Hand-over after the visit to a tool rental firm

They hire out concrete-cutting gear to demolition crews and want a tracked electric diamond wire saw. It drives a loop of wire through reinforced concrete and backs away to keep the loop tight. Hired machines come back knocked, wet and caked in slurry, so their depots must be able to change rubber, bearings and bent covers with hand tools and a bench press.

**What it must do**
- 22 kW from 380 V three-phase, through a five-pin 63 A inlet to IEC 60309.
- Run wire with 11 mm beads at 20 m/s or more, and feed steadily against 2.5 kN in both runs together.
- Let the crew shift the height of one run by at least 120 mm.
- Offer a second wire take-off on the left, where they stand their own pulleys.
- Be worked from a distance without a control cable. The wire must stop within 3 s.
- Travel at 0.2 m/s or more, and cover 100 m before mains is connected.
- Provide a 230 V socket for a work lamp.

**What it must fit**
- Their site hoist: 1,400 mm long, 1,100 wide, 1,100 high, 600 kg.
- A single crane hook, hanging within 10° of level.
- Rubble and hoses 60 mm high between the tracks.
- Rain, slurry and 35 °C.

**Business**
- 120 machines a year.
- They'll pay about €20,000, so it must cost us under €12,000 to make.
- We're a fabrication and machine shop. Tooling may not exceed €5,000 in all, and our lathe won't swing 400 mm.

The designer's answer:

**What the wire asks for**

I start at the wire. At 1,000 rpm, 22 kW gives 22,000 / 104.7 = 210 N m. A drive wheel 452 mm across carries the wire's centre at a radius of 221 mm, which makes 23 m/s and a net pull of 210 / 0.221 = 950 N. With 2.5 kN in both runs, the tight run carries 1,725 N and the slack run 775 N. The wire wraps the wheel least, over 127°, when the guide pulley is raised. That needs a friction coefficient of at least ln(1,725 / 775) / 2.22 = 0.36, so the wheel gets a grooved rubber liner.

A 1,500 rpm motor could drive the wheel through a belt, but the belt would be one more wearing part in the slurry. Coupled directly, it would need a 305 mm wheel for the same speed and bend the wire much tighter. I take a 1,000 rpm permanent-magnet motor with two shaft ends and key a wheel to each. The left wheel is the second take-off.

One run must change height. A pulley on a column would alter its distance from the wheel as it moved. I put it on an arm that turns on the rim of the motor's face, so it stays 382 mm from the wheel's axis. Over 38° the pulley drops from 872 to 727 mm above the floor. Led down to a low cut, the slack run turns through a right angle and loads it with 775 × √2 = 1,100 N, at most 420 N m about the axis. One M16 bolt, 225 mm out and tightened to 80 N m, clamps with about 25 kN. At a friction coefficient of 0.15, a single face holds 840 N m.

The slack run must be the one that goes over the pulley. With it 0.96 m up and the tight run at 0.285 m, the wire tips the saw forward with 1,240 N m. The weight resists with about 1,980 N m, taking an estimated centre of mass 0.40 m behind the idlers. With the runs swapped, the wire's moment is 1,880 N m and almost no margin is left. The cutting inverter is therefore set to refuse reverse, and the direction is checked after repairs.

**Tracks that creep under load**

Hydraulic track motors would creep well, but the pump set would eat into the €12,000. Stock worm gearmotors of 1.1 kW and 60:1 turn the sprockets at 23 rpm. With the track's cord at 108 mm, that is 0.26 m/s. At creep I expect the worm to pass only 43% of the torque: 7.5 × 60 × 0.43 = 194 N m. An equal share of the wire's pull takes 1,250 × 0.108 = 135 N m a track, before rolling drag. Each motor has its own blower, since its shaft barely turns during a cut, and a spring-applied brake.

The sprocket's middle lies 205 mm outboard of the gearbox's middle and sees up to 6 kN. Overhung from the gearbox, the 28 mm shaft would bend at 6,000 × 145 / 2,155 = 404 MPa. An outboard 6206 bearing, 42 mm from the sprocket's middle, brings that to 95 MPa on 30 mm. The gearbox then presses its outer feet on the rear plate with 16.7 kN, 42 mm beyond the chassis wall. The 10 mm plate alone would reach 229 MPa, about its yield, so a gusset and a strut back each end.

Four rollers a side and a front idler carry the track. The idler sits in a fork that a nut on an M12 rod pushes forward over 45 mm. A grease cylinder would do the same but adds a seal that can leak. Rollers, idlers and pulley share one bearing, the sealed 6004, 22 to a machine, so a depot stocks one size for all of them.

**A body for slurry and hire crews**

The chassis is a folded 5 mm tub with two 60 mm square tubes through it to the track beams. Four 12 V lead batteries hang in it on a hatch that opens downward. Lithium would save weight, but the mass limit doesn't call for it and the price speaks against it. The lowest points between the tracks, the ends of the battery rods, are 80 mm off the floor.

With the cutting motor in front and the track drives behind, the hood between them holds the electrics. The lifting eye stands 591 mm ahead of the sprockets, on a 50 × 40 mm bar across two posts 400 mm apart. At 600 kg the bar sees 589 N m on 9,070 mm³ beside the eye's hole, or 65 MPa. The hood carries none of it.

A moulded hood would look smoother, but its mould alone would break the tooling limit. Mine is folded from 2 mm steel and welded. Access panel, canopy, visor, control plate, motor cover, guard cover and left guard are separate and screwed on, so a bent one is replaced alone. If the inverters lose 3% of 22 kW, two fans moving 200 m³/h hold the air to about a 10 K rise. It enters through mats that draw out forward after two screws each.

The shop's limits shape the rest. At 960 a year the rollers repay a simple pattern, so they are sand-cast iron, with draft and cores, and turned only at treads and bearing seats. The 418 mm aluminium wheel discs won't go in the lathe, so they are plasma-cut and milled, with rim seat and bore in one set-up. Hubs, sleeves and housings are turned.

**Wiring, building and mending**

Mains passes a main switch, breaker and contactor to the cutting inverter. On mains, one phase also feeds the track inverters; otherwise a step-up inverter supplies them from the battery. Another phase feeds the charger and the 230 V socket. All the hood's leads end in two coded plugs under the access panel, so the hood lifts off without rewiring. Conduits to the track motors leave through glands in the rear plate.

The chassis is welded first, and the holes that locate gearboxes and motor are made afterwards. Rollers, idlers, drives and tracks follow, then the cutting head from above, the electrical plate, the hood, the left wheel's guard, and last the batteries from below. A wheel liner comes free after twelve screws and a clamp ring; on the right, four screws release the guard cover first, and on the left three release the guard, which is drawn 45 mm forward and lifted off. There the track also has to be slackened and its top run pressed down by some 11 mm to let the liner pass.

**Against the brief**

The model doesn't have three required changes yet: it still has the 1.1 kW track motors, and it lacks the braking contactor with its resistors and the rear hooks for an anchored winch.

- Power and inlet: met, 22,000 / (√3 × 380) = 33 A before losses and harmonics, through a five-pin 63 A inlet. Wire speed: met, 23 m/s. 11 mm beads: met, in grooves of 6 mm radius.
- Feeding against 2.5 kN: missed in the worst case. The wire runs 206 mm right of centre. If the ground doesn't resist the turning, the right track takes 77% of the pull, or 208 N m before drag, against 194 N m continuous. With the wire on the left wheel, 270 mm from centre, the left track would take 86%, or 231 N m. Both track motors must grow to 1.5 kW, which gives 194 × 1.5 / 1.1 = 264 N m; gearbox, inverters, their supply and the sprocket's 6 kN have to be worked out again. That leaves 33 N m for drag, so the drag and the 43% are to be measured. The tracks also need a friction coefficient of 2,500 / 4,900 = 0.51 at an even share. At 86% the left one pulls 231 / 0.108 = 2,140 N and needs 2,140 / 2,450 = 0.87. Grip is to be tested on wet slurry first, since a slipping track can't use a larger motor. Rubber on wet concrete seldom reaches 0.87, so a winch on a ground anchor, hooked on behind in line with the wire, must take part of the pull; if slurry doesn't give 0.51 either, it's needed even at an even share.
- Height of the run: met, 145 mm. Left take-off: met. Its wheel turns during right-hand cuts too, so it has a guard of its own in 5 mm plate, open only toward the wire, the track and the air inlet of the motor's fan. Its walls reach back under the hood to 6 mm from the front wall, and a plate under its roof closes the gap above the hood. At 77 mm wide and 442 mm deep it can't be bent in one piece, since the first wall would strike the press brake's punch. Each wall is therefore bent with half the roof, and the halves are welded along its middle. Its two feet are screwed to pads welded onto the deck, and its roof lets the wire rise by up to 10° toward the crew's pulleys. The wheel also runs only about 8 mm from the track, which is to be tested with a track caked in slurry.
- Cable-free control: met by radio. Stop within 3 s: missed if the inverter fails. On its brake I estimate 2 s, to be timed, but there is no mechanical brake, so an inverter fault lets the wheels coast. A contactor that closes when it loses power must then short the permanent-magnet motor's windings through resistors, which brakes it without the inverter. Contactor and resistors have to be sized from the motor's voltage and inductance, kept from closing on a live inverter and given room in the hood. That stop is to be timed too.
- Travel speed: met, 0.26 m/s. 100 m on battery: to be tested. At an estimated 50 A it takes 5.3 of 20 Ah.
- 230 V socket: met, 16 A at 380 / √3 = 219 V, within 10% of 230 V.
- Hoist size: met with the arm raised. Length is at most about 1,260 mm, width 961 over the inlet and height 964. With the arm forward the length is about 1,420, so it must be raised first.
- Mass: estimated at 500 kg. A tally of the pieces comes nearer 545. Both are under 600, to be weighed with the larger track motors and the braking parts fitted.
- Hanging angle: about 5° by estimate, to be tested. Ground clearance: met, 80 mm.
- Rain, slurry and 35 °C: to be tested. With the 10 K rise the hood's air reaches 45 °C, and many inverters are rated only to 40 °C. The cutting inverter has 45 A for the motor's 43 A, so its rating at 45 °C has to be confirmed, or a larger one fitted.
- Depot repair: met for liners and the screwed covers. The visor stands out 36 mm, and if it were welded in, a bent one would have to be straightened in place. Its projecting part is therefore a separate sheet, whose flange is held to the hood's wall by five M4 screws; the strip behind the wall is welded, since it carries the frame of the control plate. Bearings are to be tested, since the pulley's pressed cap has to be prised off to reach its pair. So is changing a track, which is levered over the idler with the fork drawn back.
- Cost: not costed. Worm drives, lead batteries, folded sheet and the shared bearing serve it. Parts and labour, with the changes above, have to be added up against €12,000, and the tooling against €5,000.

design.py (build123d, millimetres) builds the pieces and their assembly, and ends with product, the parts list, where each made piece names the folder of its shop programs. Its other words: bodies: what moves as one, the first standing still; joins: how the copies of a body hold; joints: a tree, each at 0 in the pose drawn; stops: copies that meet at the end of a range; couples: gears, screws, belts and cables; rolls: how it runs on the floor; cables: drawn only; order: each copy with the way it comes from, and how far; show: about six seconds of the product at work; along: threaded on before the wire is fixed; yearly: how many are made in a year; spec: the ratings, loads, sizes and flows of such a product; drives: what moves each axis; tools: tool points with their payload; tolerances: datums, sizes and fits that matter, by piece. Part 1 of 4:

FILE: design.py
"""Tracked electric diamond wire saw, 22 kW. x runs forward to the drive wheels, y to the left, from the floor under the sprockets."""

import functools
import math

from build123d import *


SIDES = (-1, 1)  # right, left
X, Y, Z = Vector(1, 0, 0), Vector(0, 1, 0), Vector(0, 0, 1)
UP = (Align.CENTER, Align.CENTER, Align.MIN)
DOWN = (Align.CENTER, Align.CENTER, Align.MAX)
SHEET, STRIP, PLATE, DECK_T, SLAB, THICK = 2, 3, 5, 6, 10, 20  # stock thicknesses
CLEAR = {3: 3.4, 4: 4.5, 5: 5.5, 6: 6.6, 8: 9, 10: 11, 12: 13, 16: 17.5}
PITCH = {3: 0.5, 4: 0.7, 5: 0.8, 6: 1, 8: 1.25, 10: 1.5, 12: 1.75, 16: 2, 20: 1.5, 22: 1.5, 40: 1.5}
WASHER = {6: (6.4, 12, 1.6), 12: (13, 24, 2.5)}  # ISO 7089
CLINCH = {4: (5.4, 7.9, 2), 6: (8.7, 11, 4)}  # hole, body, height
CLINCH_HOLE = {d: size[0] for d, size in CLINCH.items()}
PRESS, SLIP = 0.095, 0.04  # on the shaft's diameter
RING_GRIP, BORE_GRIP = 0.02, 0.01  # bearing seats, N7 and k6, for bearings of clearance C3
WELD_GAP = 0.1

# Tracks
TRACK_Y, TRACK_W, LINKS = 380, 180, 51
CARCASS, CORD, LUG_H = 16, 8, 18
HORN_H, HORN_Y, HORN_W = 20, 21, 14
WINDOW_L, WINDOW_W = 30, 24
TRACK_T = CARCASS + LUG_H
AXLE_Z, SPROCKET_R, TEETH, TOOTH_H = 186, 100, 13, 13
ROLLER_R, ROLLER_PITCH = 66, 188
ROLLER_X, ROLLER_Z = [120 + k * ROLLER_PITCH for k in range(4)], TRACK_T + ROLLER_R
IDLER_X, IDLER_R = 965, 110
IDLER_Z, IDLER_TRAVEL = TRACK_T + IDLER_R, (-30, 15)

# Rollers and idlers, on ball bearings 6004
BORE, RACE_D, BEARING_W = 20, 42, 12
RACE_SEAT, BORE_SEAT = (RACE_D - RING_GRIP) / 2, (BORE + BORE_GRIP) / 2
HUB_D, HUB_HALF, HUB_BOSS, HUB_STEP, HUB_BORE = 60, 48, 56, 32, 36
BEARING_Z, SHOULDER_D, SLEEVE_BORE = 34, 25, 12.5
GROOVE_D, GROOVE_W, CIRCLIP_T = 19, 1.3, 1.2  # DIN 471, 20 x 1.2
WHEEL_W, WHEEL_WEB, WHEEL_RIM, WHEEL_DRAFT = 26, 10, 5, 4
IDLER_SHOULDER = 66
STUD_L = 170

# Track beams and tensioners
BEAM_HALF, BEAM_TOP, BEAM_BOTTOM, BEAM_X = 65, 188, 78, (87, 143, 997)
BEAM_IN = BEAM_HALF - PLATE
SHIM, FORK_PLAY = (13, 24, 0.8), 0.4  # shims of 0.3 to 1.5 are picked to suit each welded channel; the axle nuts draw the fork's legs onto the sleeve
FORK_HALF, FORK_H, FORK_T, FORK_BACK, FORK_NOSE = BEAM_IN - SHIM[2], 50, 10, 124, 22
FORK_BEND = 2 * FORK_T  # inside radius for cold-bent S355, EN 10025-2
STOP_X, GUIDE_BACK, ROD_L, ROD_HOLE, IDLER_SLEEVE = 785, 87, 85, 12.2, FORK_HALF - FORK_T - FORK_PLAY
ROD_OUT = 26
SPANNER_WINDOW = (STOP_X + 33, 54, 50)  # middle, length, height
BLOCK, BLOCK_X = (75, 45, 40), 180
SLOT_COVER = (17, 30, 11)  # half the head's width, its length behind the axle, half the tail's width

# Track drives: worm gearbox NMRV075 with output flange FB, motor IEC 80 B14
# At creep the worm passes 43% of the motor's 7.5 N m: 194 N m for good and 290 for a minute. Feeding against 2500 N takes 150 a track, or 225 on the right and 246 on the left if the wire's side pulls its full share.
GEAR_Y, GEAR_HALF, GEAR_BACK, GEAR_FRONT, GEAR_FOOT = 175, 55, 86, 119, 10
WORM_X, WORM_TOP, WORM_RATIO, HOLLOW_HALF, HOLLOW_D = 75, 112, 60, 60, 28
FEET = [(y, z) for y in (-45, 45) for z in (-60, 60)]
FLANGE_Y, FLANGE_D, FLANGE_PCD, FLANGE_SPIGOT, FLANGE_T, FLANGE_BACK = 90, 160, 130, 110, 12, 77
MOTOR_HALF, MOTOR_FLAT, FINS_Z, COWL_TOP = 72, 48, (37, 174), 292
MAIN_BOX, FAN_BOX = (104, 83, 99), (80, 229, 114)  # width, height of the middle, reach from the axis
OUTER_BEARING = (30, 62, 16)  # 6206
HOUSING_L, HOUSING_D = 81, 80
SEAT_Y = GEAR_Y + FLANGE_Y + HOUSING_L  # where the sprocket's hub begins
SHAFT_Y = GEAR_Y - HOLLOW_HALF + 1
SPROCKET_HUB_L, SPROCKET_SPIGOT, SPROCKET_PCD, SPROCKET_FLANGE = 52, 50, 72, 94
SHAFT_L = SEAT_Y + SPROCKET_HUB_L - 1 - SHAFT_Y
SHAFT_KEYS = [(60, 80, HOLLOW_D), (SEAT_Y + SPROCKET_HUB_L / 2 - SHAFT_Y, 45, OUTER_BEARING[0])]  # place, length, seat
KEY_W, KEY_H, KEY_DEPTH = 8, 7, 4  # DIN 6885
CAP_D, CAP_T = 40, 8
CONDUIT_D, TIED = 12, (2, 4)
CONDUIT_RUNS = {  # the middle of each motor's pair of conduits, round its gearbox
    -1: [(10, -54, 226), (-56, -98, 270), (-92, -138, 287), (-102, -185, 287), (-82, -230, 287), (-38, -232, 295), (-22, -175, 308)],
    1: [(20, 64, 208), (-48, 94, 262), (-88, 128, 287), (-100, 170, 287), (-86, 215, 287), (-66, 255, 310)],
}

# Chassis
DECK_Z = 346
DECK_UNDER = DECK_Z - DECK_T
TUB_HALF, TUB_Z, TUB_X, STEP_Z, STEP_X = 178, 96, (GEAR_FRONT + SLAB, 800, 1030), 280, 164
TUB_IN, TUB_FRONT_X = TUB_HALF - PLATE, 778
CROSS_X, CROSS_Z, CROSS_W, CROSS_WALL = (205, 740), 145, 60, 4
CROSS_HALF, VENT_HOLE = TRACK_Y - BEAM_HALF, 6
HATCH = (385, 390, 300)  # middle, length and width of the deck's opening
REAR_HALF = GEAR_Y + GEAR_HALF + 8
GUSSET_L, GUSSET_Z, STRUT_Z = 150, AXLE_Z + 35, AXLE_Z - 35  # they carry the track's pull from the outer feet into the tub and the cross tube
NOTCH_X, NOTCH_Y = 690, 330
SKIRT_H, RIM_H, RIM_T, RIM_GAP, RIM_SEAL = 20, 22, 6, 2, 3  # foam tape fills the gap between rim and hood
EYE_X, POST_Y, POST_W, LIFT_W, LIFT_T = 591, 200, 40, 50, 40  # the saw hangs within 5 degrees of level
POST_X = EYE_X + (LIFT_W - POST_W) / 2
EYE_SEAT, EYE_HOLE, EYE_LIP = 35, 39, 1  # the eye bears on a seat that passes through a grommet in the roof
GLANDS = [(y, z) for y in (20, -20) for z in (220, 185)]

# Hood
HOOD_X, HOOD_HALF, HOOD_CORNER, HOOD_TOP = (157, 658, 743), 401, 48, 715
EAVES_Z, SLOPE, SHOULDER, SLOPE_HALF, TOP_HALF = 626, 15, 25, 298, 350
RISE = math.tan(math.radians(SLOPE))
FRONT_WALL_X = POST_X + POST_W / 2  # the front wall is seal-welded to deck, rim and posts, and stays when the hood is lifted
FRONT_GAP, FRONT_SEAL = 4, (8, 16, 1.5)  # from its edge to the hood; width, height and squeeze of the sponge strip, whose free edge fills that gap
HOOD_SCREW_Z, HOOD_SCREW_X, HOOD_SCREW_Y = 357, [218 + k * 167 for k in range(4)], 291
VENT, VENT_R, VENT_PITCH, VENT_W = (585, 503), 126, 15, 7
PANEL_L, PANEL_HALF, PANEL_START = 290, 269, 4  # along the slope
PANEL_SCREWS = [(110, -242), (110, 242), (271, -242), (271, 0), (271, 242)]  # the panel's rear edge slides in under the canopy's lip
OPENING, GASKET = (156, 192, 440), (10, 2.4)  # middle, length and width under the panel; section of its foam tape
PANEL_GAP = WASHER[6][2]  # spacers stop the panel with the foam squeezed by a third
CANOPY_X, CANOPY_HALF, CANOPY_Z, CANOPY_BEVEL, CANOPY_CORNER = (-25, 233), 268, (594, 636, 653), 38, 26
CANOPY_SCREWS = [(168, y) for y in (-219, 0, 219)]
RECESS_Y, RECESS_Z, VISOR_Y = -385, 371, -437
VISOR = [(191, 585), (338, 617), (410, 617), (428, 600), (428, RECESS_Z)]
VISOR_REAR, VISOR_FOOT = 213, (455, 502)  # where the projecting part begins, and its lower end at the wall and at the rim
VISOR_FLANGE, VISOR_SCREWS = 14, [(228, 601), (322, 622), (400, 625), (436, 570), (436, 490)]
CONTROL_GAP, CONTROL_GASKET = 1, 1.2
CONTROL_BACK = RECESS_Y - CONTROL_GAP
CONTROL_Y = CONTROL_BACK - SHEET
CONTROL_SCREWS = [(198, 570), (198, 490), (198, 380), (416, 585), (416, 457), (416, 380)]
INLET, INLET_HOLES, INLET_BACK = (254, 428), 83, 42  # IEC 60309, 63 A, 3P+N+E
METERS, METER = [(239, 548), (239, 506)], (64, 35, 30)
PILOT, SWITCH, KNOBS, OUTLET = (293, 539), (346, 562), [(313, 500), (352, 505)], (342, 430)
OUTLET_BODY, OUTLET_HOLES, PANEL_HOLE, LEGEND_T = (48, 68), 84, 22.3, 1
PANEL_KEY = (3.2, 24.1)  # IEC 60947-5-1: width of the key notch, and the hole's size over it
SWITCH_PEGS, PEG_D = [(s * 22, s * 22) for s in SIDES], 4  # they keep the main switch from turning
EARTH, STOP, ANTENNA, HANDSET_AT = (440, 392), (340, 590), (275, 590), (325, 460)  # stop button, antenna and handset, on the left wall
LAMP_Y, LAMP_Z, LAMP_W, LAMP_H, LAMP_HOLES = 313, 485, 54, 226, 170
BOX_X, BOX_HALF, BOX_Z, POCKET = 12, 74, (377, 553), (100, 474, 545)
SOCKET, SOCKET_HOLES, CONNECTOR = (-24, 410), 42, (41, 411)

# Cutting head
HEAD_X, MOTOR_H = 880, 160
HEAD_Z = DECK_Z + MOTOR_H
FACE_Y, FACE_PCD, FACE_SPIGOT, FACE_D, MAIN_R = -130, 215, 180, 250, 132  # IEC B14 face
MAIN_FEET, MAIN_FOOT_T = [(x, y) for x in (-127, 127) for y in (-85, 125)], 22  # feet at the pitch of IEC 160M, for M16
MAIN_DOWELS, DOWEL = [(x, -50) for x, _ in MAIN_FEET[::2]], (10, 40, 18)  # diameter, length and depth in the rail
MAIN_SHAFT, MAIN_KEY, KEY_ANGLE = 48, (14, 9, 50), 16  # DIN 6885
WHEEL_Y = {-1: -188, 1: 252}  # inner faces of the drive wheels
DISC_R, DISC_SEAT, DISC_T, DISC_LIP, DISC_WEB, DISC_DISH, DISC_BACK = 209, 196, 32, 5, (4, 14), 160, 155
LINER_R, RING_R, RING_PCD, RING_BOLTS, RING_PHASE = 226, (165, 212), 364, 12, -11
RING_T, LINER_SQUEEZE = 5, 3  # the liner's 384 bore is stretched onto the seat by 2%, and the ring squeezes its width by a tenth
DRIVE_HUB, DRIVE_SPIGOT, DRIVE_PCD, DRIVE_FLANGE = (-40, -10, 18), 70, 100, 130
DRIVE_CAP, END_THREAD = (64, 10), 36  # on the shaft's M16 centre hole, DIN 332
WIRE_R, GROOVE_DEPTH = 6, 11  # for 11 mm beads
GUARD_Y, GUARD_FACE = -235, -247  # the band's edge and the cover's face, which clears the wheel's bolts by 12
GUARD = [(780, 764), (672, 724), (635, 620), (635, 385), (668, 352)]  # below the hood's edge
GUARD_SCREWS, GUARD_DRAINS = (-220, (24, 96)), (-178, (10, 48))  # y, and places back from the roof's edge
GUARD_POSTS, GUARD_POST_D, POST_THREAD = [(662, 640), (655, 395)], 20, 18
GUARD_NOSE = (833, 731)
LEFT_GUARD_Y = (234, 311)  # outer faces of the left guard, whose walls clear the wheel by 13 and its bolts by 12
LEFT_ROOF = [(664, 760), (960, 760)]  # ahead of the hood's edge, so that the guard lifts off
LEFT_TAIL = [(624, 348), (624, 688), (636, 708), (664, 708)]  # both walls reach back under the hood's roof; the guard is drawn forward before it lifts
LEFT_BACK = 700  # the plate behind the wheel ends below the hood's roof
LEFT_OUTSIDE = [*LEFT_ROOF, (1106, 600), (1106, 420), (1050, 318), (696, 318), (696, 348), *LEFT_TAIL]
LEFT_INSIDE = [*LEFT_ROOF, (1090, 618), (1090, 480), (1046, 348), (1016, 348), (1016, 570), (960, 645), (800, 645), (744, 570), (744, 348), *LEFT_TAIL]  # leaves the motor's air inlet free
LEFT_SCREWS = [(686, 342), (733, 342), (1018, 221)]
LEFT_PADS = [((674, 745), (332, 354)), ((1002, 1033), (153, 232))]  # rear and front, welded onto the deck and tapped
COVER = [(738, 590), (765, 668), (851, 668), (975, 623), (1022, 545), (1022, 470)]
COVER_Y, COVER_SCREW_X, COVER_SCREW_Y = (-92, 108), 836, (-50, 38)
ELBOW, ARM_L, ARM_ANGLE = (705, 714), 325, 29
ARM_RING, ARM_PLAY, ARM_RANGE = 150, 0.6, (-38, 0)  # the arm swings forward on the rim of the motor's face, which takes the wire away from the guard's roof
ARM_ROOM = THICK + 2  # between guard plate and fins, for plate to EN 10029 class A; the clamp bolt draws the arm against the guard plate
CLAMP_R, CLAMP_ANGLE, CLAMP_SLOT, CLAMP_WASHER = 225, 120, 18, (44, 6)  # M16 at 80 N m on bare faces holds 840 N m, twice the wire's moment; a socket goes on above the motor cover
PULLEY_R, PULLEY_SEAT, PULLEY_W, PULLEY_BOSS, PULLEY_PCD = 92, 72, 36, 52, 96
PULLEY_FLOOR, CHEEK_T, CHEEK_THREAD, PULLEY_STRETCH = 62, 5, 14, 0.05  # the liner's tongue is stretched onto the floor and squeezed between lip and cheek
PULLEY_Z = FACE_Y - WHEEL_Y[-1] + (DISC_T + DISC_LIP) / 2  # from the arm to the wire's plane
PULLEY_BEARING, STUB_D, STUB_SPIGOT = 6, 40, 16
PULLEY_GRIP, STUB_SLIP = 0.03, 0.01  # P7 holds the turning outer rings in warm aluminium; the inner rings stand still and slide on
PULLEY_RACE, STUB_JOURNAL = (RACE_D - PULLEY_GRIP) / 2, (BORE - STUB_SLIP) / 2

# Electrics
BATTERY, BATTERY_X = (77, 181, 167), [388 + k * 77 for k in range(4)]
BATTERY_MID, CLAMP_HALF = sum(BATTERY_X) / 4, 168
BATTERY_Z, BATTERY_RODS, BATTERY_ROD_L = TUB_Z + SHEET, [(BATTERY_MID + s * CLAMP_HALF, 0) for s in SIDES], 200
POST_PITCH, POST_H = 140, 6
BELLY, BELLY_OPENING = (396, 256), (368, 196)  # the batteries come down on their hatch
BELLY_BOLTS = [(BATTERY_MID + x, s * 114) for x in (-170, 0, 170) for s in SIDES]
MOUNT_Y = TUB_HALF + 15  # the studs come through the deck clear of the tub's wall and its weld
MOUNTS, MOUNT_H = [(245, -MOUNT_Y), (205, MOUNT_Y), (210, 360), (555, -MOUNT_Y), (561, 240), (400, -300)], 20
GEAR_PLATE, GEAR_Z = ((182, 570), (-310, 380)), DECK_Z + MOUNT_H + PLATE
CABLE_SLOT = (232, 50, 50, 130)
MAIN_DRIVE, MAIN_DRIVE_AT = (300, 180, 190), (388, 282)
TRACK_DRIVE, TRACK_DRIVE_AT = (130, 72, 125), [(358, 66), (358, 146)]
TRAVEL_INVERTER, TRAVEL_INVERTER_AT = (125, 300, 110), (505, 22)
CHARGER, CHARGER_AT = (150, 70, 55), (-295, 570)  # on the front wall
RESISTOR, RESISTOR_AT = (200, 60, 30), (300, 530)  # on the front wall
PLUG_PLATE, PLUGS = ((-302, -16), 600), [(-230, 570), (-88, 570)]  # span and top of the upright; mains, then battery and signals
PLUG, PLUG_SEAT, PLUG_H, PLUG_HOLES = (120, 43), 45, 60, 130  # size 24B
EAR, EAR_T = 14, 3
RAILS, RAIL_H, RAIL_END = [(380, -250, 370), (315, -115, 250)], 7.5, 6  # x, y and length; EN 60715, 35 mm
MODULES = {  # rail, x, width, length, height
    "radio": (0, 236, 52, 88, 58), "logic": (0, 300, 72, 88, 58), "converter": (0, 358, 40, 88, 85), "safety": (0, 403, 45, 88, 92), "breaker": (0, 456, 54, 88, 70), "contactor": (0, 513, 55, 114, 92),
    "earth": (1, 215, 24, 60, 48), "battery fuse": (1, 247, 36, 88, 76), "fuses": (1, 308, 81, 88, 76), "socket breaker": (1, 369, 36, 88, 70), "feed breaker": (1, 407, 36, 88, 70),
}
ENTRY_Z = 20  # the wires go into the end faces at this height
BOARD, BOARD_AT, BOARD_HOLES, STANDOFF = (110, 66, 1.6), (370, -9), (100, 56), 10
BOARD_Z = GEAR_Z + STANDOFF
BOARD_TERMINALS = {"right brake": (-30, 24), "left brake": (-10, 24), "contactor": (10, 24), "lamps": (30, 24), "supply": (-30, -24), "inputs": (20, -24)}
MOTOR_CABLE, FANS = (40, HEAD_Z), [(-20, 600), (110, 600)]  # y and z on the front wall
COWL, COWL_Z = (43, (-88, 178)), (522, 672)  # depth and span; it is open below only
MOTOR_GLAND, MOTOR_CABLE_D = 40, 22
FILTER_T, FILTER_X, FILTER_H, FILTER_FLANGE, FILTER_SCREW = 10, 452, 266, 32, (19, 100)  # each mat lies in a frame that draws out forward
FILTER_Y = HOOD_HALF - SHEET - FILTER_T
TRIM_T, TRIM_LIP = 1.5, 4


def at(point, z=Z, x=None):
    """A place whose z axis points along z."""
    return Location(Plane(point, x_dir=x or (Y if abs(Vector(z).X) > 0.99 else X), z_dir=z))


def up(height):
    return Pos(0, 0, height)


def polar(r, degrees, centre=(0, 0)):
    return centre[0] + r * math.cos(math.radians(degrees)), centre[1] + r * math.sin(math.radians(degrees))


def ring_of(pcd, count, first=0):
    return [polar(pcd / 2, first + k * 360 / count) for k in range(count)]


def grid(length, width, centre=(0, 0)):
    return [(centre[0] + i * length / 2, centre[1] + j * width / 2) for i in SIDES for j in SIDES]


def mirrored(points):
    """A whole outline from its half at +y."""
    return [*points, *[(p[0], -p[1], *p[2:]) for p in reversed(points)]]


def chamfered(profile):
    """A half section (r, z); a third number breaks that corner."""
    points = []
    for before, point, after in zip([profile[-1], *profile], profile, [*profile[1:], profile[0]]):
        if len(point) == 2:
            points.append(point)
        else:
            corner = Vector(*point[:2])
            points += [tuple(corner + (Vector(*other[:2]) - corner).normalized() * point[2])[:2] for other in (before, after)]
    return points


def turned(profile):
    """A body of revolution about z."""
    with BuildPart() as part:
        with BuildSketch(Plane.XZ):
            Polygon(*chamfered(profile), align=None)
        revolve(axis=Axis.Z)
    return part.part


def bush(inside, outside, length):
    return turned([(inside / 2, 0), (outside / 2, 0), (outside / 2, length), (inside / 2, length)])


def outline(points):
    """A flat outline; a third number rounds that corner."""
    with BuildSketch() as flat:
        Polygon(*[p[:2] for p in points], align=None)
        for x, y, r in (p for p in points if len(p) == 3):
            fillet(flat.vertices().sort_by_distance((x, y, 0))[0], r)
    return flat.sketch


def drilled(points, d, plane=Plane.XY, depth=None):
    """Round tools that reach through a wall on this plane, or to a depth under it."""
    return [plane.location * Pos(x, y, -(depth or 25)) * Solid.make_cylinder(d / 2, (depth or 25) + (0 if depth else 25)) for x, y in points]


def flat_plate(points, thickness, *holes):
    """A cut plate; each set of holes is (places, diameter)."""
    with BuildPart() as part:
        with BuildSketch():
            add(outline(points))
            for places, d in holes:
                with Locations(*places):
                    Circle(d / 2, mode=Mode.SUBTRACT)
        extrude(amount=thickness)
    return part.part


def oblong(x, y, r=None):
    return [(*p, r) if r else p for p in ((x[0], y[0]), (x[1], y[0]), (x[1], y[1]), (x[0], y[1]))]


def slab(x, y, z):
    return Pos(min(x), min(y), min(z)) * Solid.make_box(abs(x[1] - x[0]), abs(y[1] - y[0]), abs(z[1] - z[0]))


def side_plane(y):
    """x and z as drawn, seen from the right."""
    return Plane.XZ.offset(-y)


def folded(facets, t, seams=()):
    """Bent sheet from the facets of its outer skin, with an inside radius of t. Facets bend where they share an edge; toward the facets in seams they leave a corner weld."""
    faces = [[Vector(p) for p in facet] for facet in (*facets, *seams)]
    middle = sum((p for face in faces for p in face), Vector()) / sum(map(len, faces))
    normals = []
    for face in faces:
        n = sum((a.cross(b) for a, b in zip(face, face[1:] + face[:1])), Vector()).normalized()
        if n.dot(face[0] - middle) < 0:
            face.reverse()
            n = -n
        normals.append(n)
    walls, folds = [], {}
    for i, (face, n) in enumerate(zip(faces[: len(facets)], normals)):
        lines = []
        for a, b in zip(face, face[1:] + face[:1]):
            j = next((j for j, other in enumerate(faces) if j != i and a in other and b in other), None)
            half = 0 if j is None else math.tan(math.radians(n.get_angle(normals[j])) / 2)
            back = 0 if j is None else 2 * t * half if j < len(facets) else t * half + WELD_GAP / 2
            way = (b - a).normalized()
            lines.append((a + n.cross(way) * back, way, j))
        corners = [p + u * ((q - p).cross(v).dot(n) / u.cross(v).dot(n)) for (p, u, _), (q, v, _) in zip(lines[-1:] + lines, lines)]
        walls.append(Solid.extrude(Face(Wire.make_polygon(corners)), -n * t))
        folds |= {(i, j): (a, b) for (_, _, j), a, b in zip(lines, corners, corners[1:] + corners[:1]) if j is not None and j < len(facets)}
    for (i, j), (a, b) in folds.items():
        if i < j:
            way, n = (b - a).normalized(), normals[i]
            d, c = ((p - a).dot(way) for p in folds[j, i])
            start, end = a + way * max(c, 0), a + way * min(d, (b - a).length)
            section = Face(Wire.make_polygon([start, end, end - n * t, start - n * t]))
            walls.append(Solid.revolve(section, n.get_angle(normals[j]), Axis(a - n * 2 * t, n.cross(normals[j]))))
    return walls[0].fuse(*walls[1:], tol=1e-5).clean()


def band(points, axis, span):
    """The facets of a strip that follows points and spans a width along the axis."""
    lift = lambda p, w: (*p[:axis], w, *p[axis:])
    return [[lift(a, span[0]), lift(b, span[0]), lift(b, span[1]), lift(a, span[1])] for a, b in zip(points, points[1:])]


def inset(points, by):
    """An open line of points, moved to its left."""
    ways = [(Vector(*b) - Vector(*a)).normalized() for a, b in zip(points, points[1:])]
    pairs = zip([ways[0], *ways], [*ways, ways[-1]])
    return [tuple(Vector(*p) + Z.cross(u + v) * (by / (1 + u.dot(v))))[:2] for p, (u, v) in zip(points, pairs)]


# Standard parts

HEXAGON = {4: (7, 2.8, 3.2), 5: (8, 3.5, 4.7), 6: (10, 4, 5.2), 8: (13, 5.3, 6.8), 10: (16, 6.4, 8.4), 12: (18, 7.5, 10.8), 16: (24, 10, 14.8)}  # across flats, head, nut
SOCKET_HEAD = {3: (5.5, 2.5), 4: (7, 3), 5: (8.5, 4), 6: (10, 5), 8: (13, 6), 10: (16, 8)}
BUTTON_HEAD = {4: (7.6, 2.2, 2.5), 6: (10.5, 3.3, 4), 8: (14, 4.4, 5)}
SPRING_WASHER = {6: (11.8, 2.5, 1.6), 10: (18.1, 3.5, 2.2), 12: (21.1, 4, 2.5), 16: (27.4, 5, 3.5)}  # outside, width of the section, thickness
TIE_BUNDLE, TIE_W, TIE_T, TIE_HEAD = 25, 4.8, 1.3, (8, 7.9, 5.6)


def shank(d, length):
    return turned([(0, 0), (0, -length), (d / 2, -length, min(0.6, 0.12 * d)), (d / 2, 0)])


def hex_prism(d, height):
    with BuildPart() as part:
        with BuildSketch():
            RegularPolygon(HEXAGON[d][0] / 2, 6, major_radius=False)
        extrude(amount=height)
    return part.part


def hexagon(d, height):
    flats = HEXAGON[d][0]
    with BuildPart() as part:
        add(hex_prism(d, height))
        add(turned([(0, 0), (flats / 2, 0), (0.6 * flats, 0.07 * flats), (0.6 * flats, height - 0.07 * flats), (flats / 2, height), (0, height)]), mode=Mode.INTERSECT)
    return part.part


@functools.cache
def make_bolt(d, length):  # ISO 4017
    with BuildPart() as part:
        add(hexagon(d, HEXAGON[d][1]))
        add(shank(d, length))
    return part.part


@functools.cache
def make_screw(d, length):  # ISO 4762
    head, key = SOCKET_HEAD[d]
    with BuildPart() as part:
        add(turned([(0, 0), (head / 2, 0), (head / 2, d, 0.08 * d), (0, d)]))
        add(shank(d, length))
        with BuildSketch(Plane.XY.offset(d)):
            RegularPolygon(key / 2, 6, major_radius=False)
        extrude(amount=-0.55 * d, mode=Mode.SUBTRACT)
    return part.part


@functools.cache
def make_button_screw(d, length):  # ISO 7380
    head, height, key = BUTTON_HEAD[d]
    with BuildPart() as part:
        with BuildSketch(Plane.XZ):
            with BuildLine():
                Polyline((0.62 * key, height), (0, height), (0, 0), (head / 2, 0), (head / 2, 0.15 * height))
                RadiusArc((head / 2, 0.15 * height), (0.62 * key, height), -0.55 * head)
            make_face()
        revolve(axis=Axis.Z)
        add(shank(d, length))
        with BuildSketch(Plane.XY.offset(height)):
            RegularPolygon(key / 2, 6, major_radius=False)
        extrude(amount=-0.6 * height, mode=Mode.SUBTRACT)
    return part.part


@functools.cache
def make_nut(d):  # ISO 4032
    with BuildPart() as part:
        add(hexagon(d, HEXAGON[d][2]))
        Hole(d / 2)
    return part.part


@functools.cache
def make_lock_nut(d):  # ISO 7040
    flats, _, height = HEXAGON[d]
    with BuildPart() as part:
        add(make_nut(d))
        add(turned([(d / 2, height), (0.47 * flats, height), (0.47 * flats, height + 0.2 * d), (0.4 * flats, height + 0.3 * d), (d / 2, height + 0.3 * d)]))
    return part.part


@functools.cache
def make_spring_washer(d):  # DIN 127 B, pressed flat
    outside, width, thickness = SPRING_WASHER[d]
    with BuildPart() as part:
        add(bush(outside - 2 * width, outside, thickness))
        with Locations(Location((outside / 2, 0, thickness / 2), (30, 0, 0))):
            Box(outside / 2, 0.12 * width + 0.1, 4 * thickness, mode=Mode.SUBTRACT)
    return part.part


def make_cable_tie():
    r = TIE_BUNDLE / 2
    with BuildPart() as part:
        add(up(-TIE_W / 2) * bush(2 * r, 2 * (r + TIE_T), TIE_W))
        with Locations((r + TIE_HEAD[2] / 2, 0)):
            Box(TIE_HEAD[2], TIE_HEAD[0], TIE_HEAD[1])
            Box(16, TIE_T, TIE_W, align=(Align.MIN, Align.CENTER, Align.CENTER))  # tail
    return part.part


@functools.cache
def make_washer(d):
    return bush(*WASHER[d])


@functools.cache
def make_rod(d, length):
    return shank(d, length)


@functools.cache
def make_clinch_nut(d):
    hole, body, height = CLINCH[d]
    return turned([(d / 2, -0.9), (hole / 2, -0.9), (hole / 2, 0), (body / 2, 0), (body / 2, height), (d / 2, height)])


STUD_FLANGE, LUG_T, LUG_BARREL = 1, 2, (11.5, 20.5, 3.4)  # the barrel's start, end and radius


def make_weld_stud():  # ISO 13918 PT, M6 x 12
    return turned([(0, 0), (3.75, 0), (3.75, STUD_FLANGE, 0.25), (2.7, STUD_FLANGE), (2.7, 2), (3, 2), (3, 12, 0.6), (0, 12)])


def make_lug():  # 10 mm2, M6
    start, end, r = LUG_BARREL
    with BuildPart() as part:
        with BuildSketch():
            Circle(5.5)
            Rectangle(start + 2, 2 * r, align=(Align.MIN, Align.CENTER))
            Circle(3.2, mode=Mode.SUBTRACT)
        extrude(amount=LUG_T)
        with Locations(at((start, 0, r + 0.3), X)):
            Cylinder(r, end - start, align=UP)
    return part.part


@functools.cache
def make_key(width, height, length):  # DIN 6885 A
    with BuildPart() as part:
        with BuildSketch():
            SlotOverall(length, width)
        extrude(amount=height)
    return part.part


def make_inner_ring(bore=BORE, outside=27, width=BEARING_W):
    return turned([(bore / 2, 0, 0.6), (outside / 2, 0), (outside / 2, width), (bore / 2, width, 0.6)])


def make_outer_ring(inside=27.6, outside=RACE_D, width=BEARING_W):
    return turned([(inside / 2, 0), (outside / 2, 0, 0.6), (outside / 2, width, 0.6), (inside / 2, width)])


def make_circlip():
    inner = GROOVE_D / 2
    with BuildPart() as part:
        with BuildSketch():
            with Locations((0, 0.5)):
                Circle(inner + 2.1)
            with Locations((0, -inner)):
                Rectangle(11.6, 8)
            Circle(inner + 4, mode=Mode.INTERSECT)
            Circle(inner, mode=Mode.SUBTRACT)
            Rectangle(3.6, 2 * inner, align=(Align.CENTER, Align.MAX), mode=Mode.SUBTRACT)
            with Locations((-3.8, -10.8), (3.8, -10.8)):
                Circle(1, mode=Mode.SUBTRACT)
        extrude(amount=CIRCLIP_T)
    return part.part


def make_eye_bolt():  # DIN 580, M16
    with BuildPart() as part:
        add(shank(16, 27))
        add(turned([(0, 0), (17.5, 0), (17.5, 5.4), (4, 12), (0, 12)]))
        with Locations(Location((0, 0, 30.5), (90, 0, 0))):
            Torus(24.5, 7, rotation=(0, 0, 90))
    return part.part


def make_gland():  # M20 x 1.5
    with BuildPart() as part:
        with BuildSketch():
            RegularPolygon(12, 6, major_radius=False)
        extrude(amount=6)
        add(turned([(0, -SLAB), (10, -SLAB, 0.6), (10, 0), (11, 0), (11, 20, 2), (0, 20)]))
        Hole(CONDUIT_D / 2 + 0.2)
    return part.part


def make_weld_nut():  # DIN 929, M16
    with BuildPart() as part:
        add(hexagon(16, 13))
        Hole(8)
    return part.part


def make_dowel():  # ISO 2338
    d, length, _ = DOWEL
    return turned([(0, 0), (d / 2, 0, 1), (d / 2, length, 1), (0, length)])


def make_motor_gland():  # M40 x 1.5
    with BuildPart() as part:
        with BuildSketch():
            RegularPolygon(22, 6, major_radius=False)
        extrude(amount=8)
        add(turned([(0, -12), (MOTOR_GLAND / 2, -12, 0.8), (MOTOR_GLAND / 2, 0), (21, 0), (21, 32, 4), (0, 32)]))
        Hole(MOTOR_CABLE_D / 2 + 0.2)
    return part.part


def make_gland_nut():
    with BuildPart() as part:
        with BuildSketch():
            RegularPolygon(23, 6, major_radius=False)
            Circle(MOTOR_GLAND / 2, mode=Mode.SUBTRACT)
        extrude(amount=6)
    return part.part


def make_grommet():  # for 2 mm sheet
    bore, hole, lip = EYE_SEAT / 2, EYE_HOLE / 2, EYE_HOLE / 2 + 2
    return turned([(bore, -2), (lip, -2, 0.5), (lip, 0), (hole, 0), (hole, SHEET), (lip, SHEET), (lip, SHEET + EYE_LIP, 0.5), (bore, SHEET + EYE_LIP)])


# Running gear

SPROCKET_BOLTS, HOUSING_BOLTS = ring_of(SPROCKET_PCD, 6), ring_of(FLANGE_PCD, 4, 45)


def track_wheels(offset):
    """The three wheels that shape the track, each with the angle at which it comes on and the arc it wraps."""
    wheels = [((0, AXLE_Z), SPROCKET_R + offset), ((ROLLER_X[0], ROLLER_Z), ROLLER_R + offset), ((IDLER_X, IDLER_Z), IDLER_R + offset)]
    leaves = [math.degrees(math.atan2(b[1] - a[1], b[0] - a[0]) - math.acos((r - s) / math.dist(a, b))) % 360 for (a, r), (b, s) in zip(wheels, wheels[1:] + wheels[:1])]
    return [(centre, r, on, (off - on) % 360) for (centre, r), on, off in zip(wheels, leaves[-1:] + leaves, leaves)]


def track_path(offset):
    wheels = track_wheels(offset)
    with BuildLine() as path:
        for (centre, r, on, arc), (next_centre, next_r, next_on, _) in zip(wheels, wheels[1:] + wheels[:1]):
            ThreePointArc(*[polar(r, on + share * arc, centre) for share in (0, 0.5, 1)])
            Line(polar(r, on + arc, centre), polar(next_r, next_on, next_centre))
    return path.wire()


def track_stations(phase):
    """One place for each link on the cord line, z outward, counted from the sprocket's rearmost tooth."""
    cord = track_path(CORD)
    first = cord.param_at_point((-SPROCKET_R - CORD, AXLE_Z))
    spots = [(first + (k + phase) / LINKS) % 1 for k in range(LINKS)]
    return [Location(Plane(cord @ s, x_dir=cord % s, z_dir=(cord % s).cross(Z))) for s in spots]


def lug():
    """An L-shaped tread block with a ribbed top."""
    top, sunk = TRACK_T - CORD, CARCASS - CORD - 5
    with BuildPart() as part:
        for z, flare in ((sunk, 5.5), (top, 0)):
            with BuildSketch(Plane.XY.offset(z)):
                inner, outer = WINDOW_W / 2 + 7 - flare, TRACK_W / 2 - 6.5 + flare
                Polygon((-9 - flare, inner), (21 + flare, inner), (21 + flare, 33 + flare), (9 + flare, 37 + flare), (9 + flare, outer), (-9 - flare, outer), align=None)
        loft(ruled=True)
        with BuildSketch(Plane.YZ):
            with Locations(*[(y, top) for y in range(27, 80, 8)]):
                RegularPolygon(2, 3, rotation=30)
        extrude(amount=30, both=True, mode=Mode.SUBTRACT)
    return part.part


def make_track():
    with BuildPart() as horn:
        for z, length, width in ((3 - CORD, 24, HORN_W), (-CORD - HORN_H, 12, HORN_W - 5)):
            with BuildSketch(Plane.XY.offset(z)):
                Rectangle(length, width)
        loft(ruled=True)
    block, window = lug(), Solid.make_box(WINDOW_L, WINDOW_W, 3 * CARCASS).moved(Pos(-WINDOW_L / 2, -WINDOW_W / 2, -1.5 * CARCASS))
    inside, outside = Face(track_path(0)), Face(track_path(CARCASS))
    blocks = [place * block for place in track_stations(0.25)] + [place * Rot(0, 0, 180) * block for place in track_stations(0.75)]
    floor = slab((-200, 1200), (-10, 0), (-TRACK_W, TRACK_W))
    blocks = [b - floor if b.bounding_box().min.Y < -0.01 else b for b in blocks]  # pressed flat where they come down
    horns = [place * Pos(0, s * HORN_Y) * horn.part for place in track_stations(0.5) for s in SIDES]
    windows = [place * window for place in track_stations(0)]
    grooves = [place * slab((-1, 1), (s * (ROLLER_HALF + 4), s * TRACK_W), (-CORD - 2, 1 - CORD)) for place in track_stations(0) for s in SIDES]  # between the links, outside the rollers' path
    with BuildPart() as part:
        with BuildSketch():
            add(outside)
            add(inside, mode=Mode.SUBTRACT)
        extrude(amount=TRACK_W / 2, both=True)
        add(windows + grooves, mode=Mode.SUBTRACT)
        add(blocks + horns)
    return part.part


def both_ends(half):
    """A half section that is the same at both ends, from its half at +z."""
    return [*half, *[(p[0], -p[1], *p[2:]) for p in reversed(half)]]


ROLLER_HALF = HUB_STEP + WHEEL_W
ROLLER_WAIST = (HUB_D / 2, HUB_STEP - WHEEL_DRAFT, 6)
ROLLER_DISH = [(ROLLER_R - WHEEL_RIM, ROLLER_HALF), (ROLLER_R - WHEEL_RIM - 2, HUB_STEP + WHEEL_WEB, 4), (HUB_BOSS / 2, HUB_STEP + WHEEL_WEB + 1, 3), (HUB_BOSS / 2, HUB_HALF)]
BEARING_SEAT = [(RACE_SEAT + 0.5, HUB_HALF), (RACE_SEAT, HUB_HALF - 0.5), (RACE_SEAT, BEARING_Z), (HUB_BORE / 2, BEARING_Z)]


def revolved(profile):
    """A body of revolution about z; a third number rounds that corner."""
    with BuildPart() as part:
        with BuildSketch(Plane.XZ):
            add(outline(profile))
        revolve(axis=Axis.Z)
    return part.part


def make_roller():
    """A cast spool: two dished treads that straddle the track's horns."""
    return revolved(both_ends([ROLLER_WAIST, (ROLLER_R, HUB_STEP), (ROLLER_R, ROLLER_HALF - 1), (ROLLER_R - 1, ROLLER_HALF), *ROLLER_DISH, *BEARING_SEAT]))


def make_idler_hub():
    shoulder, seat, boss = IDLER_SHOULDER / 2, (HUB_D + PRESS) / 2, HUB_BOSS / 2
    return turned([(shoulder, -HUB_HALF, 1), (shoulder, -THICK / 2), (seat, -THICK / 2), (seat, THICK / 2, 1), (boss, THICK / 2), (boss, HUB_HALF, 1), *both_ends(BEARING_SEAT)])


def circlip_groove(z, seat=BORE_SEAT):
    return [(seat, z), (GROOVE_D / 2, z), (GROOVE_D / 2, z + GROOVE_W), (seat, z + GROOVE_W)]


def sleeve(half):
    return turned(both_ends([(SHOULDER_D / 2, BEARING_Z), (BORE_SEAT, BEARING_Z), *circlip_groove(BEARING_Z + BEARING_W), (BORE_SEAT, half, 0.5), (SLEEVE_BORE / 2, half)]))


def make_roller_sleeve():
    return sleeve(FORK_HALF)


def make_idler_sleeve():
    return sleeve(IDLER_SLEEVE)


def make_idler_disc():
    with BuildPart() as part:
        add(turned([(HUB_D / 2, 0, 1), (IDLER_R, 0), (IDLER_R, THICK), (HUB_D / 2, THICK, 1)]))
        with PolarLocations(72, 6):
            Hole(24)
    return part.part


def make_track_beam():
    tail, rear, front = BEAM_X
    knee = BEAM_TOP - 2 * PLATE - 2
    wall = [(rear, BEAM_TOP), (rear, knee), (tail + 20, 150), (tail, 105), (tail, BEAM_BOTTOM + 10), (tail + 10, BEAM_BOTTOM), (front - 45, BEAM_BOTTOM), (front, IDLER_Z - 30), (front, BEAM_TOP)]
    top = [(x, y, BEAM_TOP) for x, y in oblong((rear, front), (-BEAM_HALF, BEAM_HALF))]
    back, ahead = IDLER_TRAVEL
    with BuildPart() as part:
        add(folded([top, *[[(x, s * BEAM_HALF, z) for x, z in wall] for s in SIDES]], PLATE))
        with BuildSketch(Plane.XZ):
            with Locations(*[(x, ROLLER_Z) for x in ROLLER_X]):
                Circle(CLEAR[12] / 2)
            with Locations((IDLER_X + (back + ahead) / 2, IDLER_Z)):
                SlotOverall(ahead - back + 12, CLEAR[12])  # its ends stop the axle stud
            with Locations((SPANNER_WINDOW[0], IDLER_Z)):
                RectangleRounded(*SPANNER_WINDOW[1:], 4)
                SlotOverall(IDLER_X - GUIDE_BACK + ahead + 7 - SPANNER_WINDOW[0], CLEAR[8], align=(Align.MIN, Align.CENTER))  # for the guide bolt
        extrude(amount=BEAM_HALF, both=True, mode=Mode.SUBTRACT)
        with BuildSketch(Plane.XY.offset(BEAM_TOP)):
            with Locations((front, 0)):
                SlotOverall(2 * (front - IDLER_X + IDLER_R - back + 3), THICK + 8)
        extrude(amount=-PLATE, mode=Mode.SUBTRACT)
    return part.part


def make_stop_plate():
    half, top = BEAM_IN - WELD_GAP, BEAM_TOP - PLATE - IDLER_Z
    return flat_plate([(-half, -40), (half, -40), (half, top - 7), (half - 7, top), (7 - half, top), (-half, top - 7)], SLAB, ([(ROD_OUT, 0)], CLEAR[12]))


def make_beam_block():
    with BuildPart() as part:
        Box(*BLOCK, align=UP)
    return part.part


def make_fork():
    inner = FORK_HALF - FORK_T
    with BuildPart() as part:
        with BuildSketch():
            add(outline(mirrored([(FORK_T - FORK_BACK, inner, FORK_BEND), (FORK_NOSE, inner), (FORK_NOSE, FORK_HALF), (-FORK_BACK, FORK_HALF, FORK_BEND + FORK_T)])))
        extrude(amount=FORK_H / 2, both=True)
        for s in SIDES:
            add(drilled([(0, 0)], SLEEVE_BORE, side_plane(s * FORK_HALF)) + drilled([(-GUIDE_BACK, 0)], 8, side_plane(s * FORK_HALF)), mode=Mode.SUBTRACT)
        add(drilled([(ROD_OUT, 0)], ROD_HOLE, Plane.YZ.offset(-FORK_BACK)), mode=Mode.SUBTRACT)
    return part.part


def make_slot_cover():
    head, neck, tail = SLOT_COVER
    half = [(head, head, 6), (-neck, head, 6), (-neck - 10, tail, 6), (-GUIDE_BACK - tail, tail, 6)]
    return flat_plate(mirrored(half), PLATE, ([(0, 0)], CLEAR[12]), ([(-GUIDE_BACK, 0)], CLEAR[8]))


def make_sprocket():
    tip = SPROCKET_R + TOOTH_H
    with BuildPart() as part:
        with BuildSketch():
            Circle(SPROCKET_R)
            with PolarLocations(0, TEETH, start_angle=180):
                add(outline([(SPROCKET_R - 4, -14), (tip, -7, 3), (tip, 7, 3), (SPROCKET_R - 4, 14)]))
            Circle(SPROCKET_SPIGOT / 2 + 0.15, mode=Mode.SUBTRACT)
            with Locations(*SPROCKET_BOLTS):
                Circle(CLEAR[10] / 2, mode=Mode.SUBTRACT)
            for angle in range(0, 360, 90):
                SlotArc(CenterArc((0, 0), 70, angle - 20, 40), 30, mode=Mode.SUBTRACT)
        extrude(amount=THICK)
    return part.part


def keyway(width, reach, z):
    return slab((0, reach), (-width / 2, width / 2), z)


SPROCKET_FACE = TRACK_Y - THICK / 2 - SEAT_Y
SPROCKET_KEYWAY = (KEY_W, OUTER_BEARING[0] / 2 + 3.3)


def make_sprocket_hub():
    bore, neck, flange = OUTER_BEARING[0] / 2, SPROCKET_SPIGOT / 2, SPROCKET_FLANGE / 2
    with BuildPart() as part:
        add(turned([(bore, 0, 0.5), (21, 0), (neck, 4), (neck, SPROCKET_FACE - FLANGE_T), (flange, SPROCKET_FACE - FLANGE_T, 1), (flange, SPROCKET_FACE, 1), (neck, SPROCKET_FACE), (neck, SPROCKET_HUB_L, 1), (bore, SPROCKET_HUB_L, 0.5)]))
        add(keyway(*SPROCKET_KEYWAY, (0, SPROCKET_HUB_L)), mode=Mode.SUBTRACT)
        with Locations(*SPROCKET_BOLTS):
            Hole(5)
    return part.part


def tapped_end(d, depth, z, way):
    """Half section of a blind tapped hole, from its mouth at z to the drill's point."""
    core = (d - PITCH[d]) / 2
    floor = z + way * (depth + 3 * PITCH[d])
    return [(d / 2, z), (d / 2, z + way * depth), (core, z + way * depth), (core, floor), (0, floor + way * core / math.tan(math.radians(70)))]


SHAFT_D, SHAFT_THREAD, SHAFT_SHOULDERS = 36, 24, (2 * HOLLOW_HALF - 1, SEAT_Y - SHAFT_Y - OUTER_BEARING[2])


def make_sprocket_shaft():
    bore, (first, second) = OUTER_BEARING[0], SHAFT_SHOULDERS
    inner, outer, seat = (HOLLOW_D - SLIP) / 2, (bore - SLIP) / 2, SEAT_Y - SHAFT_Y
    with BuildPart() as part:
        add(turned([*tapped_end(10, SHAFT_THREAD, 0, 1)[::-1], (inner, 0, 1), (inner, first), (SHAFT_D / 2, first, 0.5), (SHAFT_D / 2, second, 0.5), ((bore + BORE_GRIP) / 2, second), ((bore + BORE_GRIP) / 2, seat), (outer, seat + 1), (outer, SHAFT_L, 1), *tapped_end(10, SHAFT_THREAD, SHAFT_L, -1)]))
        for z, length, d in SHAFT_KEYS:
            with BuildSketch(Plane((d / 2 - KEY_DEPTH, 0, z), x_dir=Z, z_dir=X)):
                SlotOverall(length, KEY_W)
            extrude(amount=KEY_H, mode=Mode.SUBTRACT)
    return part.part


def cap(d, thickness, screw):
    with BuildPart() as part:
        Cylinder(d / 2, thickness, align=UP)
        Hole(CLEAR[screw] / 2)
    return part.part


def make_shaft_cap():
    return cap(CAP_D, CAP_T, 10)


def make_stub_washer():
    return cap(CAP_D, CAP_T, 12)


def make_bearing_housing():
    race, width = OUTER_BEARING[1] - RING_GRIP, OUTER_BEARING[2]
    spigot, neck = (FLANGE_SPIGOT - SLIP) / 2, HOUSING_D / 2
    with BuildPart() as part:
        add(turned([(25, -4, 1), (spigot, -4, 1), (spigot, 0), (FLANGE_D / 2, 0, 1), (FLANGE_D / 2, FLANGE_T, 1), (neck, FLANGE_T, 4), (neck, HOUSING_L, 1), (race / 2, HOUSING_L, 0.5), (race / 2, HOUSING_L - width), (25, HOUSING_L - width)]))
        with Locations(*HOUSING_BOLTS):
            Hole(CLEAR[10] / 2)
    return part.part


# Track gearmotor, bought as one unit; the gearbox's origin lies on its output axis, the motor's on its flange


COVER_HOLES = ring_of(115, 8, 22.5)


def make_gearbox_housing():
    back, front, foot = -GEAR_BACK, GEAR_FRONT, GEAR_FOOT
    with BuildPart() as part:
        add(slab((back + 8, front - 6), (-35, 35), (back + 6, -back - 6)))
        add([slab((back + 1, back + 8), (y - 1.5, y + 1.5), (-76, 76)) for y in range(-24, 25, 8)])
        add([slab((back + 20, WORM_X - 40), (y - 1.5, y + 1.5), (-84, 84)) for y in (-24, 24)])
        for s in SIDES:
            with BuildSketch(side_plane(s * 35)):
                add(outline(oblong((back, front), (back, -back), 3)))
                add(outline(oblong((back + foot, front - foot), (back + foot, -back - foot), 4)), mode=Mode.SUBTRACT)
            extrude(amount=s * (35 - GEAR_HALF))
        with BuildSketch(Plane.XZ):
            Circle(68)
            with PolarLocations(70, 6, start_angle=30):
                Circle(8)
        extrude(amount=46, both=True)
        Cylinder(66, 100, rotation=(90, 0, 0))
        Cylinder(47.5, 112, rotation=(90, 0, 0))
        with BuildSketch(Plane.XZ):
            with PolarLocations(71, 6, start_angle=30):
                Circle(4.5)  # cover screws
                RegularPolygon(2.5, 6, major_radius=False, mode=Mode.SUBTRACT)
        extrude(amount=49.5, both=True)
        with Locations((WORM_X, 0, 0)):
            add(turned([(0, 78), (32, 78), (32, 94), (56, 100), (68, 100), (68, WORM_TOP), (0, WORM_TOP)]))
        with Locations(at((back + 8, 0, 0), -X), at((-30, 0, -back - 6))):
            Cylinder(13, 7, align=UP)
            add(hex_prism(10, 11))  # oil plugs
        add([slab((back, back + 2), (s * 35, s * GEAR_HALF), (-42, 42)) for s in SIDES], mode=Mode.SUBTRACT)  # the feet stand proud of the rails
        for s in SIDES:
            face = Plane(at((0, s * 50, 0), s * Y))
            with BuildSketch(face):  # pockets between the cover's ribs and bosses
                Circle(62)
                Circle(51, mode=Mode.SUBTRACT)
                with Locations(*COVER_HOLES):
                    Circle(7.5, mode=Mode.SUBTRACT)
                with PolarLocations(57, 8):
                    Rectangle(14, 3, mode=Mode.SUBTRACT)
            extrude(amount=-4, mode=Mode.SUBTRACT)
            add(drilled(COVER_HOLES, 6.8, face, 14), mode=Mode.SUBTRACT)
        Cylinder(63, 48, rotation=(90, 0, 0), mode=Mode.SUBTRACT)
        Cylinder(37.5, 120, rotation=(90, 0, 0), mode=Mode.SUBTRACT)
        with Locations((WORM_X, 0, -74)):
            Cylinder(26, 200, align=UP, mode=Mode.SUBTRACT)
        for x in (back, front):
            add(drilled(FEET, CLEAR[10], Plane.YZ.offset(x)), mode=Mode.SUBTRACT)
    return part.part


def make_output_flange():
    with BuildPart() as part:
        add(turned([(47.5, 50), (65, 50), (65, 57), (52, 60), (52, FLANGE_BACK), (FLANGE_D / 2, FLANGE_BACK, 1), (FLANGE_D / 2, FLANGE_Y, 1), (FLANGE_SPIGOT / 2, FLANGE_Y, 0.5), (FLANGE_SPIGOT / 2, FLANGE_Y - 5), (42, FLANGE_Y - 5), (42, 58), (47.5, 58)]))
        add(drilled(HOUSING_BOLTS, CLEAR[10], Plane.XY.offset(FLANGE_Y), FLANGE_Y - FLANGE_BACK), mode=Mode.SUBTRACT)
    return part.part


def make_worm_wheel():
    with BuildPart() as part:
        add(turned(both_ends([(WORM_X - 17, 14, 3), (28, 14), (28, 26), (22.45, 26), (22.45, HOLLOW_HALF, 0.5), (HOLLOW_D / 2, HOLLOW_HALF, 1)])))
        add(keyway(KEY_W, HOLLOW_D / 2 + 3.3, (-HOLLOW_HALF, HOLLOW_HALF)), mode=Mode.SUBTRACT)
    return part.part


def make_shaft_seal():  # DIN 3760, 45 x 75 x 8
    return turned([(37.5, 0), (37.5, 8), (24, 8), (22, 2), (23.5, 0), (25.5, 1), (26.5, 6), (35, 6), (35, 0)])


def make_worm():
    return turned([(0, -73), (12.45, -73), (12.45, -58), (14, -58), (14, -30), (16, -30), (16, 30), (14, 30), (14, 66), (17.45, 66), (17.45, 108), (9.5, 108), (9.5, 71), (0, 71)])


def octagon(half, flat):
    return [(a * p, b * q) for a, b, p, q in ((1, 1, half, flat), (1, 1, flat, half), (-1, 1, flat, half), (-1, 1, half, flat), (-1, -1, half, flat), (-1, -1, flat, half), (1, -1, flat, half), (1, -1, half, flat))]


def make_motor_frame():
    low, high = FINS_Z
    with BuildPart() as part:
        Cylinder(60, 10, align=UP)
        for z, half in ((10, MOTOR_HALF - 12), (18, MOTOR_HALF - 1), (low, MOTOR_HALF - 1)):
            with BuildSketch(Plane.XY.offset(z)):
                Polygon(*octagon(half, half * MOTOR_FLAT / MOTOR_HALF), align=None)
        loft(ruled=True)
        with BuildSketch(Plane.XY.offset(low)):
            Circle(61)
            for angle in (0, 90):
                with Locations(Rot(0, 0, angle)):
                    with GridLocations(0, 13, 1, 8):
                        Rectangle(2 * MOTOR_HALF, 3)  # cooling fins
            with PolarLocations(70, 4, start_angle=45):
                Rectangle(26, 20)  # ribs for the tie bolts
        extrude(amount=high - low)
        for angle in range(0, 360, 90):  # the fins run out toward the cowl
            with BuildSketch(Plane.XZ.rotated((0, 0, angle))):
                Polygon((MOTOR_HALF, high - 16), (MOTOR_HALF, high), (MOTOR_HALF - 8, high), align=None)
            extrude(amount=MOTOR_FLAT, both=True, mode=Mode.SUBTRACT)
        with Locations(up(12)):
            with PolarLocations(76, 4, start_angle=45):
                add(hex_prism(6, 8))  # heads of the tie bolts
        with Locations((0, 0, low + 4)):
            Cylinder(57, high - low - 18, align=UP, mode=Mode.SUBTRACT)
        Cylinder(23.5, high, align=UP, mode=Mode.SUBTRACT)
        add(slab((-MOTOR_HALF - 1, -58), (-40, 40), (MAIN_BOX[1] - 40, MAIN_BOX[1] + 40)))
    return part.part

def make_motor_cowl():
    with BuildPart() as part:
        with BuildSketch(Plane.XY.offset(FINS_Z[1])):
            Polygon(*octagon(MOTOR_HALF, MOTOR_FLAT), align=None)
        extrude(amount=COWL_TOP - FINS_Z[1])
        with BuildSketch(Plane.XY.offset(FINS_Z[1])):
            Polygon(*octagon(MOTOR_HALF - 1.5, MOTOR_FLAT - 0.6), align=None)
        extrude(amount=COWL_TOP - FINS_Z[1] - 1.5, mode=Mode.SUBTRACT)
        with BuildSketch(Plane.XY.offset(COWL_TOP)):
            with GridLocations(14, 0, 7, 1):
                Rectangle(8, 80)  # air inlet
        extrude(amount=-2, mode=Mode.SUBTRACT)
        corner = (MOTOR_HALF + MOTOR_FLAT) / math.sqrt(2)
        for angle in range(45, 360, 90):
            for z, d in ((FINS_Z[1] + 12, 5), (FINS_Z[1] + 70, 6)):
                with Locations(at((*polar(corner - 0.5, angle), z), (*polar(1, angle), 0), Z)):
                    Cylinder(1.4 * d, 2, align=UP)
                    add(hex_prism(d, d))  # cowl and blower screws
    return part.part


def connection_box(box, root):
    """A die-cast box on the motor's rear, with a gland on its left and blanks on its right."""
    width, z, reach = box
    with BuildPart() as part:
        with BuildSketch(Plane((-root, 0, z), x_dir=Y, z_dir=-X)):
            RectangleRounded(width - 4, width - 4, 7)
        extrude(amount=reach - root)
        if box is FAN_BOX:
            with BuildSketch(Plane((-root, 0, z), x_dir=Y, z_dir=-X)):
                RectangleRounded(width + 2, width + 2, 4)  # base flange
            extrude(amount=8)
        with BuildSketch(Plane((-root - 3, 0, z), x_dir=Y, z_dir=-X)):
            RectangleRounded(width - 18, width - 18, 4)
        extrude(amount=reach - root, mode=Mode.SUBTRACT)
        with Locations(at((13 - reach, width / 2 - 2, z + 18), Y)):
            Cylinder(10, 14, align=UP)
        if box is MAIN_BOX:
            with Locations(*[at((13 - reach, 2 - width / 2, z + s * 20), -Y) for s in SIDES]):
                add(turned([(0, 0), (12, 0), (12, 3, 1), (7, 3, 1), (7, 0.5), (0, 0.5)]))
    return part.part


def box_lid(box, crown):
    width = box[0]
    with BuildPart() as part:
        with BuildSketch():
            RectangleRounded(width, width, 5)
        extrude(amount=4)
        for z, size in ((4, width - 6), (4 + crown, width - 10 - crown)):
            with BuildSketch(Plane.XY.offset(z)):
                Polygon(*octagon(size / 2, size / 2 - 11), align=None)
        loft(ruled=True)
        with Locations(*[(x, y, 4) for x, y in grid(width - 11, width - 11)]):
            Cylinder(3, 2, align=UP)  # lid screws
    return part.part


def make_motor_stator():
    return turned([(38, 43), (52, 43, 4), (52, 55), (57, 55), (57, 147), (52, 147), (52, 158, 4), (38, 158), (38, 147), (35.5, 147), (35.5, 55), (38, 55)])


def make_motor_rotor():
    return turned([(0, -40), (9.5, -40), (9.5, 0), (9.95, 0), (9.95, 27), (13, 27), (13, 55), (35, 55), (35, 147), (13, 147), (13, 160), (9.95, 160), (9.95, 212), (0, 212)])


def make_motor_brake():
    return turned([(10.2, 0), (51.5, 0), (51.5, 6), (46, 6), (46, 13), (51.5, 13), (51.5, 43, 2), (16, 43), (16, 20), (10.2, 20)])


def make_blower():
    with BuildPart() as part:
        with BuildSketch():
            Polygon(*octagon(MOTOR_HALF - 1.5, MOTOR_FLAT - 0.6), align=None)
            Circle(62, mode=Mode.SUBTRACT)
            Circle(26)
            with PolarLocations(44, 7):
                Rectangle(40, 3)
        extrude(amount=38)
    return part.part


# Chassis, welded


def hood_plan(by, front):
    """The line of the hood's wall, moved inward."""
    rear = HOOD_X[0]
    return inset(mirrored([(front, HOOD_HALF), (rear + HOOD_CORNER, HOOD_HALF), (rear, HOOD_HALF - HOOD_CORNER)]), by)


def hood_screws():
    """Where the hood's screws bear on its wall."""
    return [at((x, s * HOOD_HALF, HOOD_SCREW_Z), s * Y) for s in SIDES for x in HOOD_SCREW_X] + [at((HOOD_X[0], s * HOOD_SCREW_Y, HOOD_SCREW_Z), -X) for s in SIDES]


def holes_at(places, d):
    return [place * Pos(0, 0, -12) * Solid.make_cylinder(d / 2, 13) for place in places]


def make_tub():
    rear, floor_end, nose = TUB_X
    wall = [(rear, TUB_Z), (floor_end, TUB_Z), (floor_end, TUB_Z + 30), (nose, DECK_UNDER - 50), (nose, DECK_UNDER), (STEP_X, DECK_UNDER), (STEP_X, STEP_Z), (rear, STEP_Z)]
    floor = [(x, y, TUB_Z) for x, y in oblong((rear, floor_end), (-TUB_HALF, TUB_HALF))]
    with BuildPart() as part:
        add(folded([floor, *[[(x, s * TUB_HALF, z) for x, z in wall] for s in SIDES]], PLATE))
        with BuildSketch(Plane.XZ):
            with Locations(*[(x, CROSS_Z) for x in CROSS_X]):
                RectangleRounded(CROSS_W + 2 * WELD_GAP, CROSS_W + 2 * WELD_GAP, 2 * CROSS_WALL)
        extrude(amount=TUB_HALF, both=True, mode=Mode.SUBTRACT)
        add(drilled([(270, 0)], 16, Plane.XY.offset(TUB_Z)), mode=Mode.SUBTRACT)  # drain
        add(drilled(BELLY_BOLTS, CLINCH_HOLE[6], Plane.XY.offset(TUB_Z)), mode=Mode.SUBTRACT)
        with BuildSketch(Plane.XY.offset(TUB_Z)):
            with Locations((BATTERY_MID, 0)):
                RectangleRounded(*BELLY_OPENING, 8)
        extrude(amount=PLATE, mode=Mode.SUBTRACT)
    return part.part


def make_tub_front():
    half, low = TUB_IN - WELD_GAP, TUB_Z + PLATE
    return flat_plate([(6 - half, low), (half - 6, low), (half, low + 6), (half, DECK_UNDER), (-half, DECK_UNDER), (-half, low + 6)], PLATE)


def make_tub_step():
    with BuildPart() as part:
        add(folded(band([(TUB_X[0], STEP_Z), (STEP_X, STEP_Z), (STEP_X, DECK_UNDER)], 1, (-TUB_HALF, TUB_HALF)), STRIP))
    return part.part


GEARBOX_BOLTS = [(s * GEAR_Y + y, AXLE_Z + z) for s in SIDES for y, z in FEET]
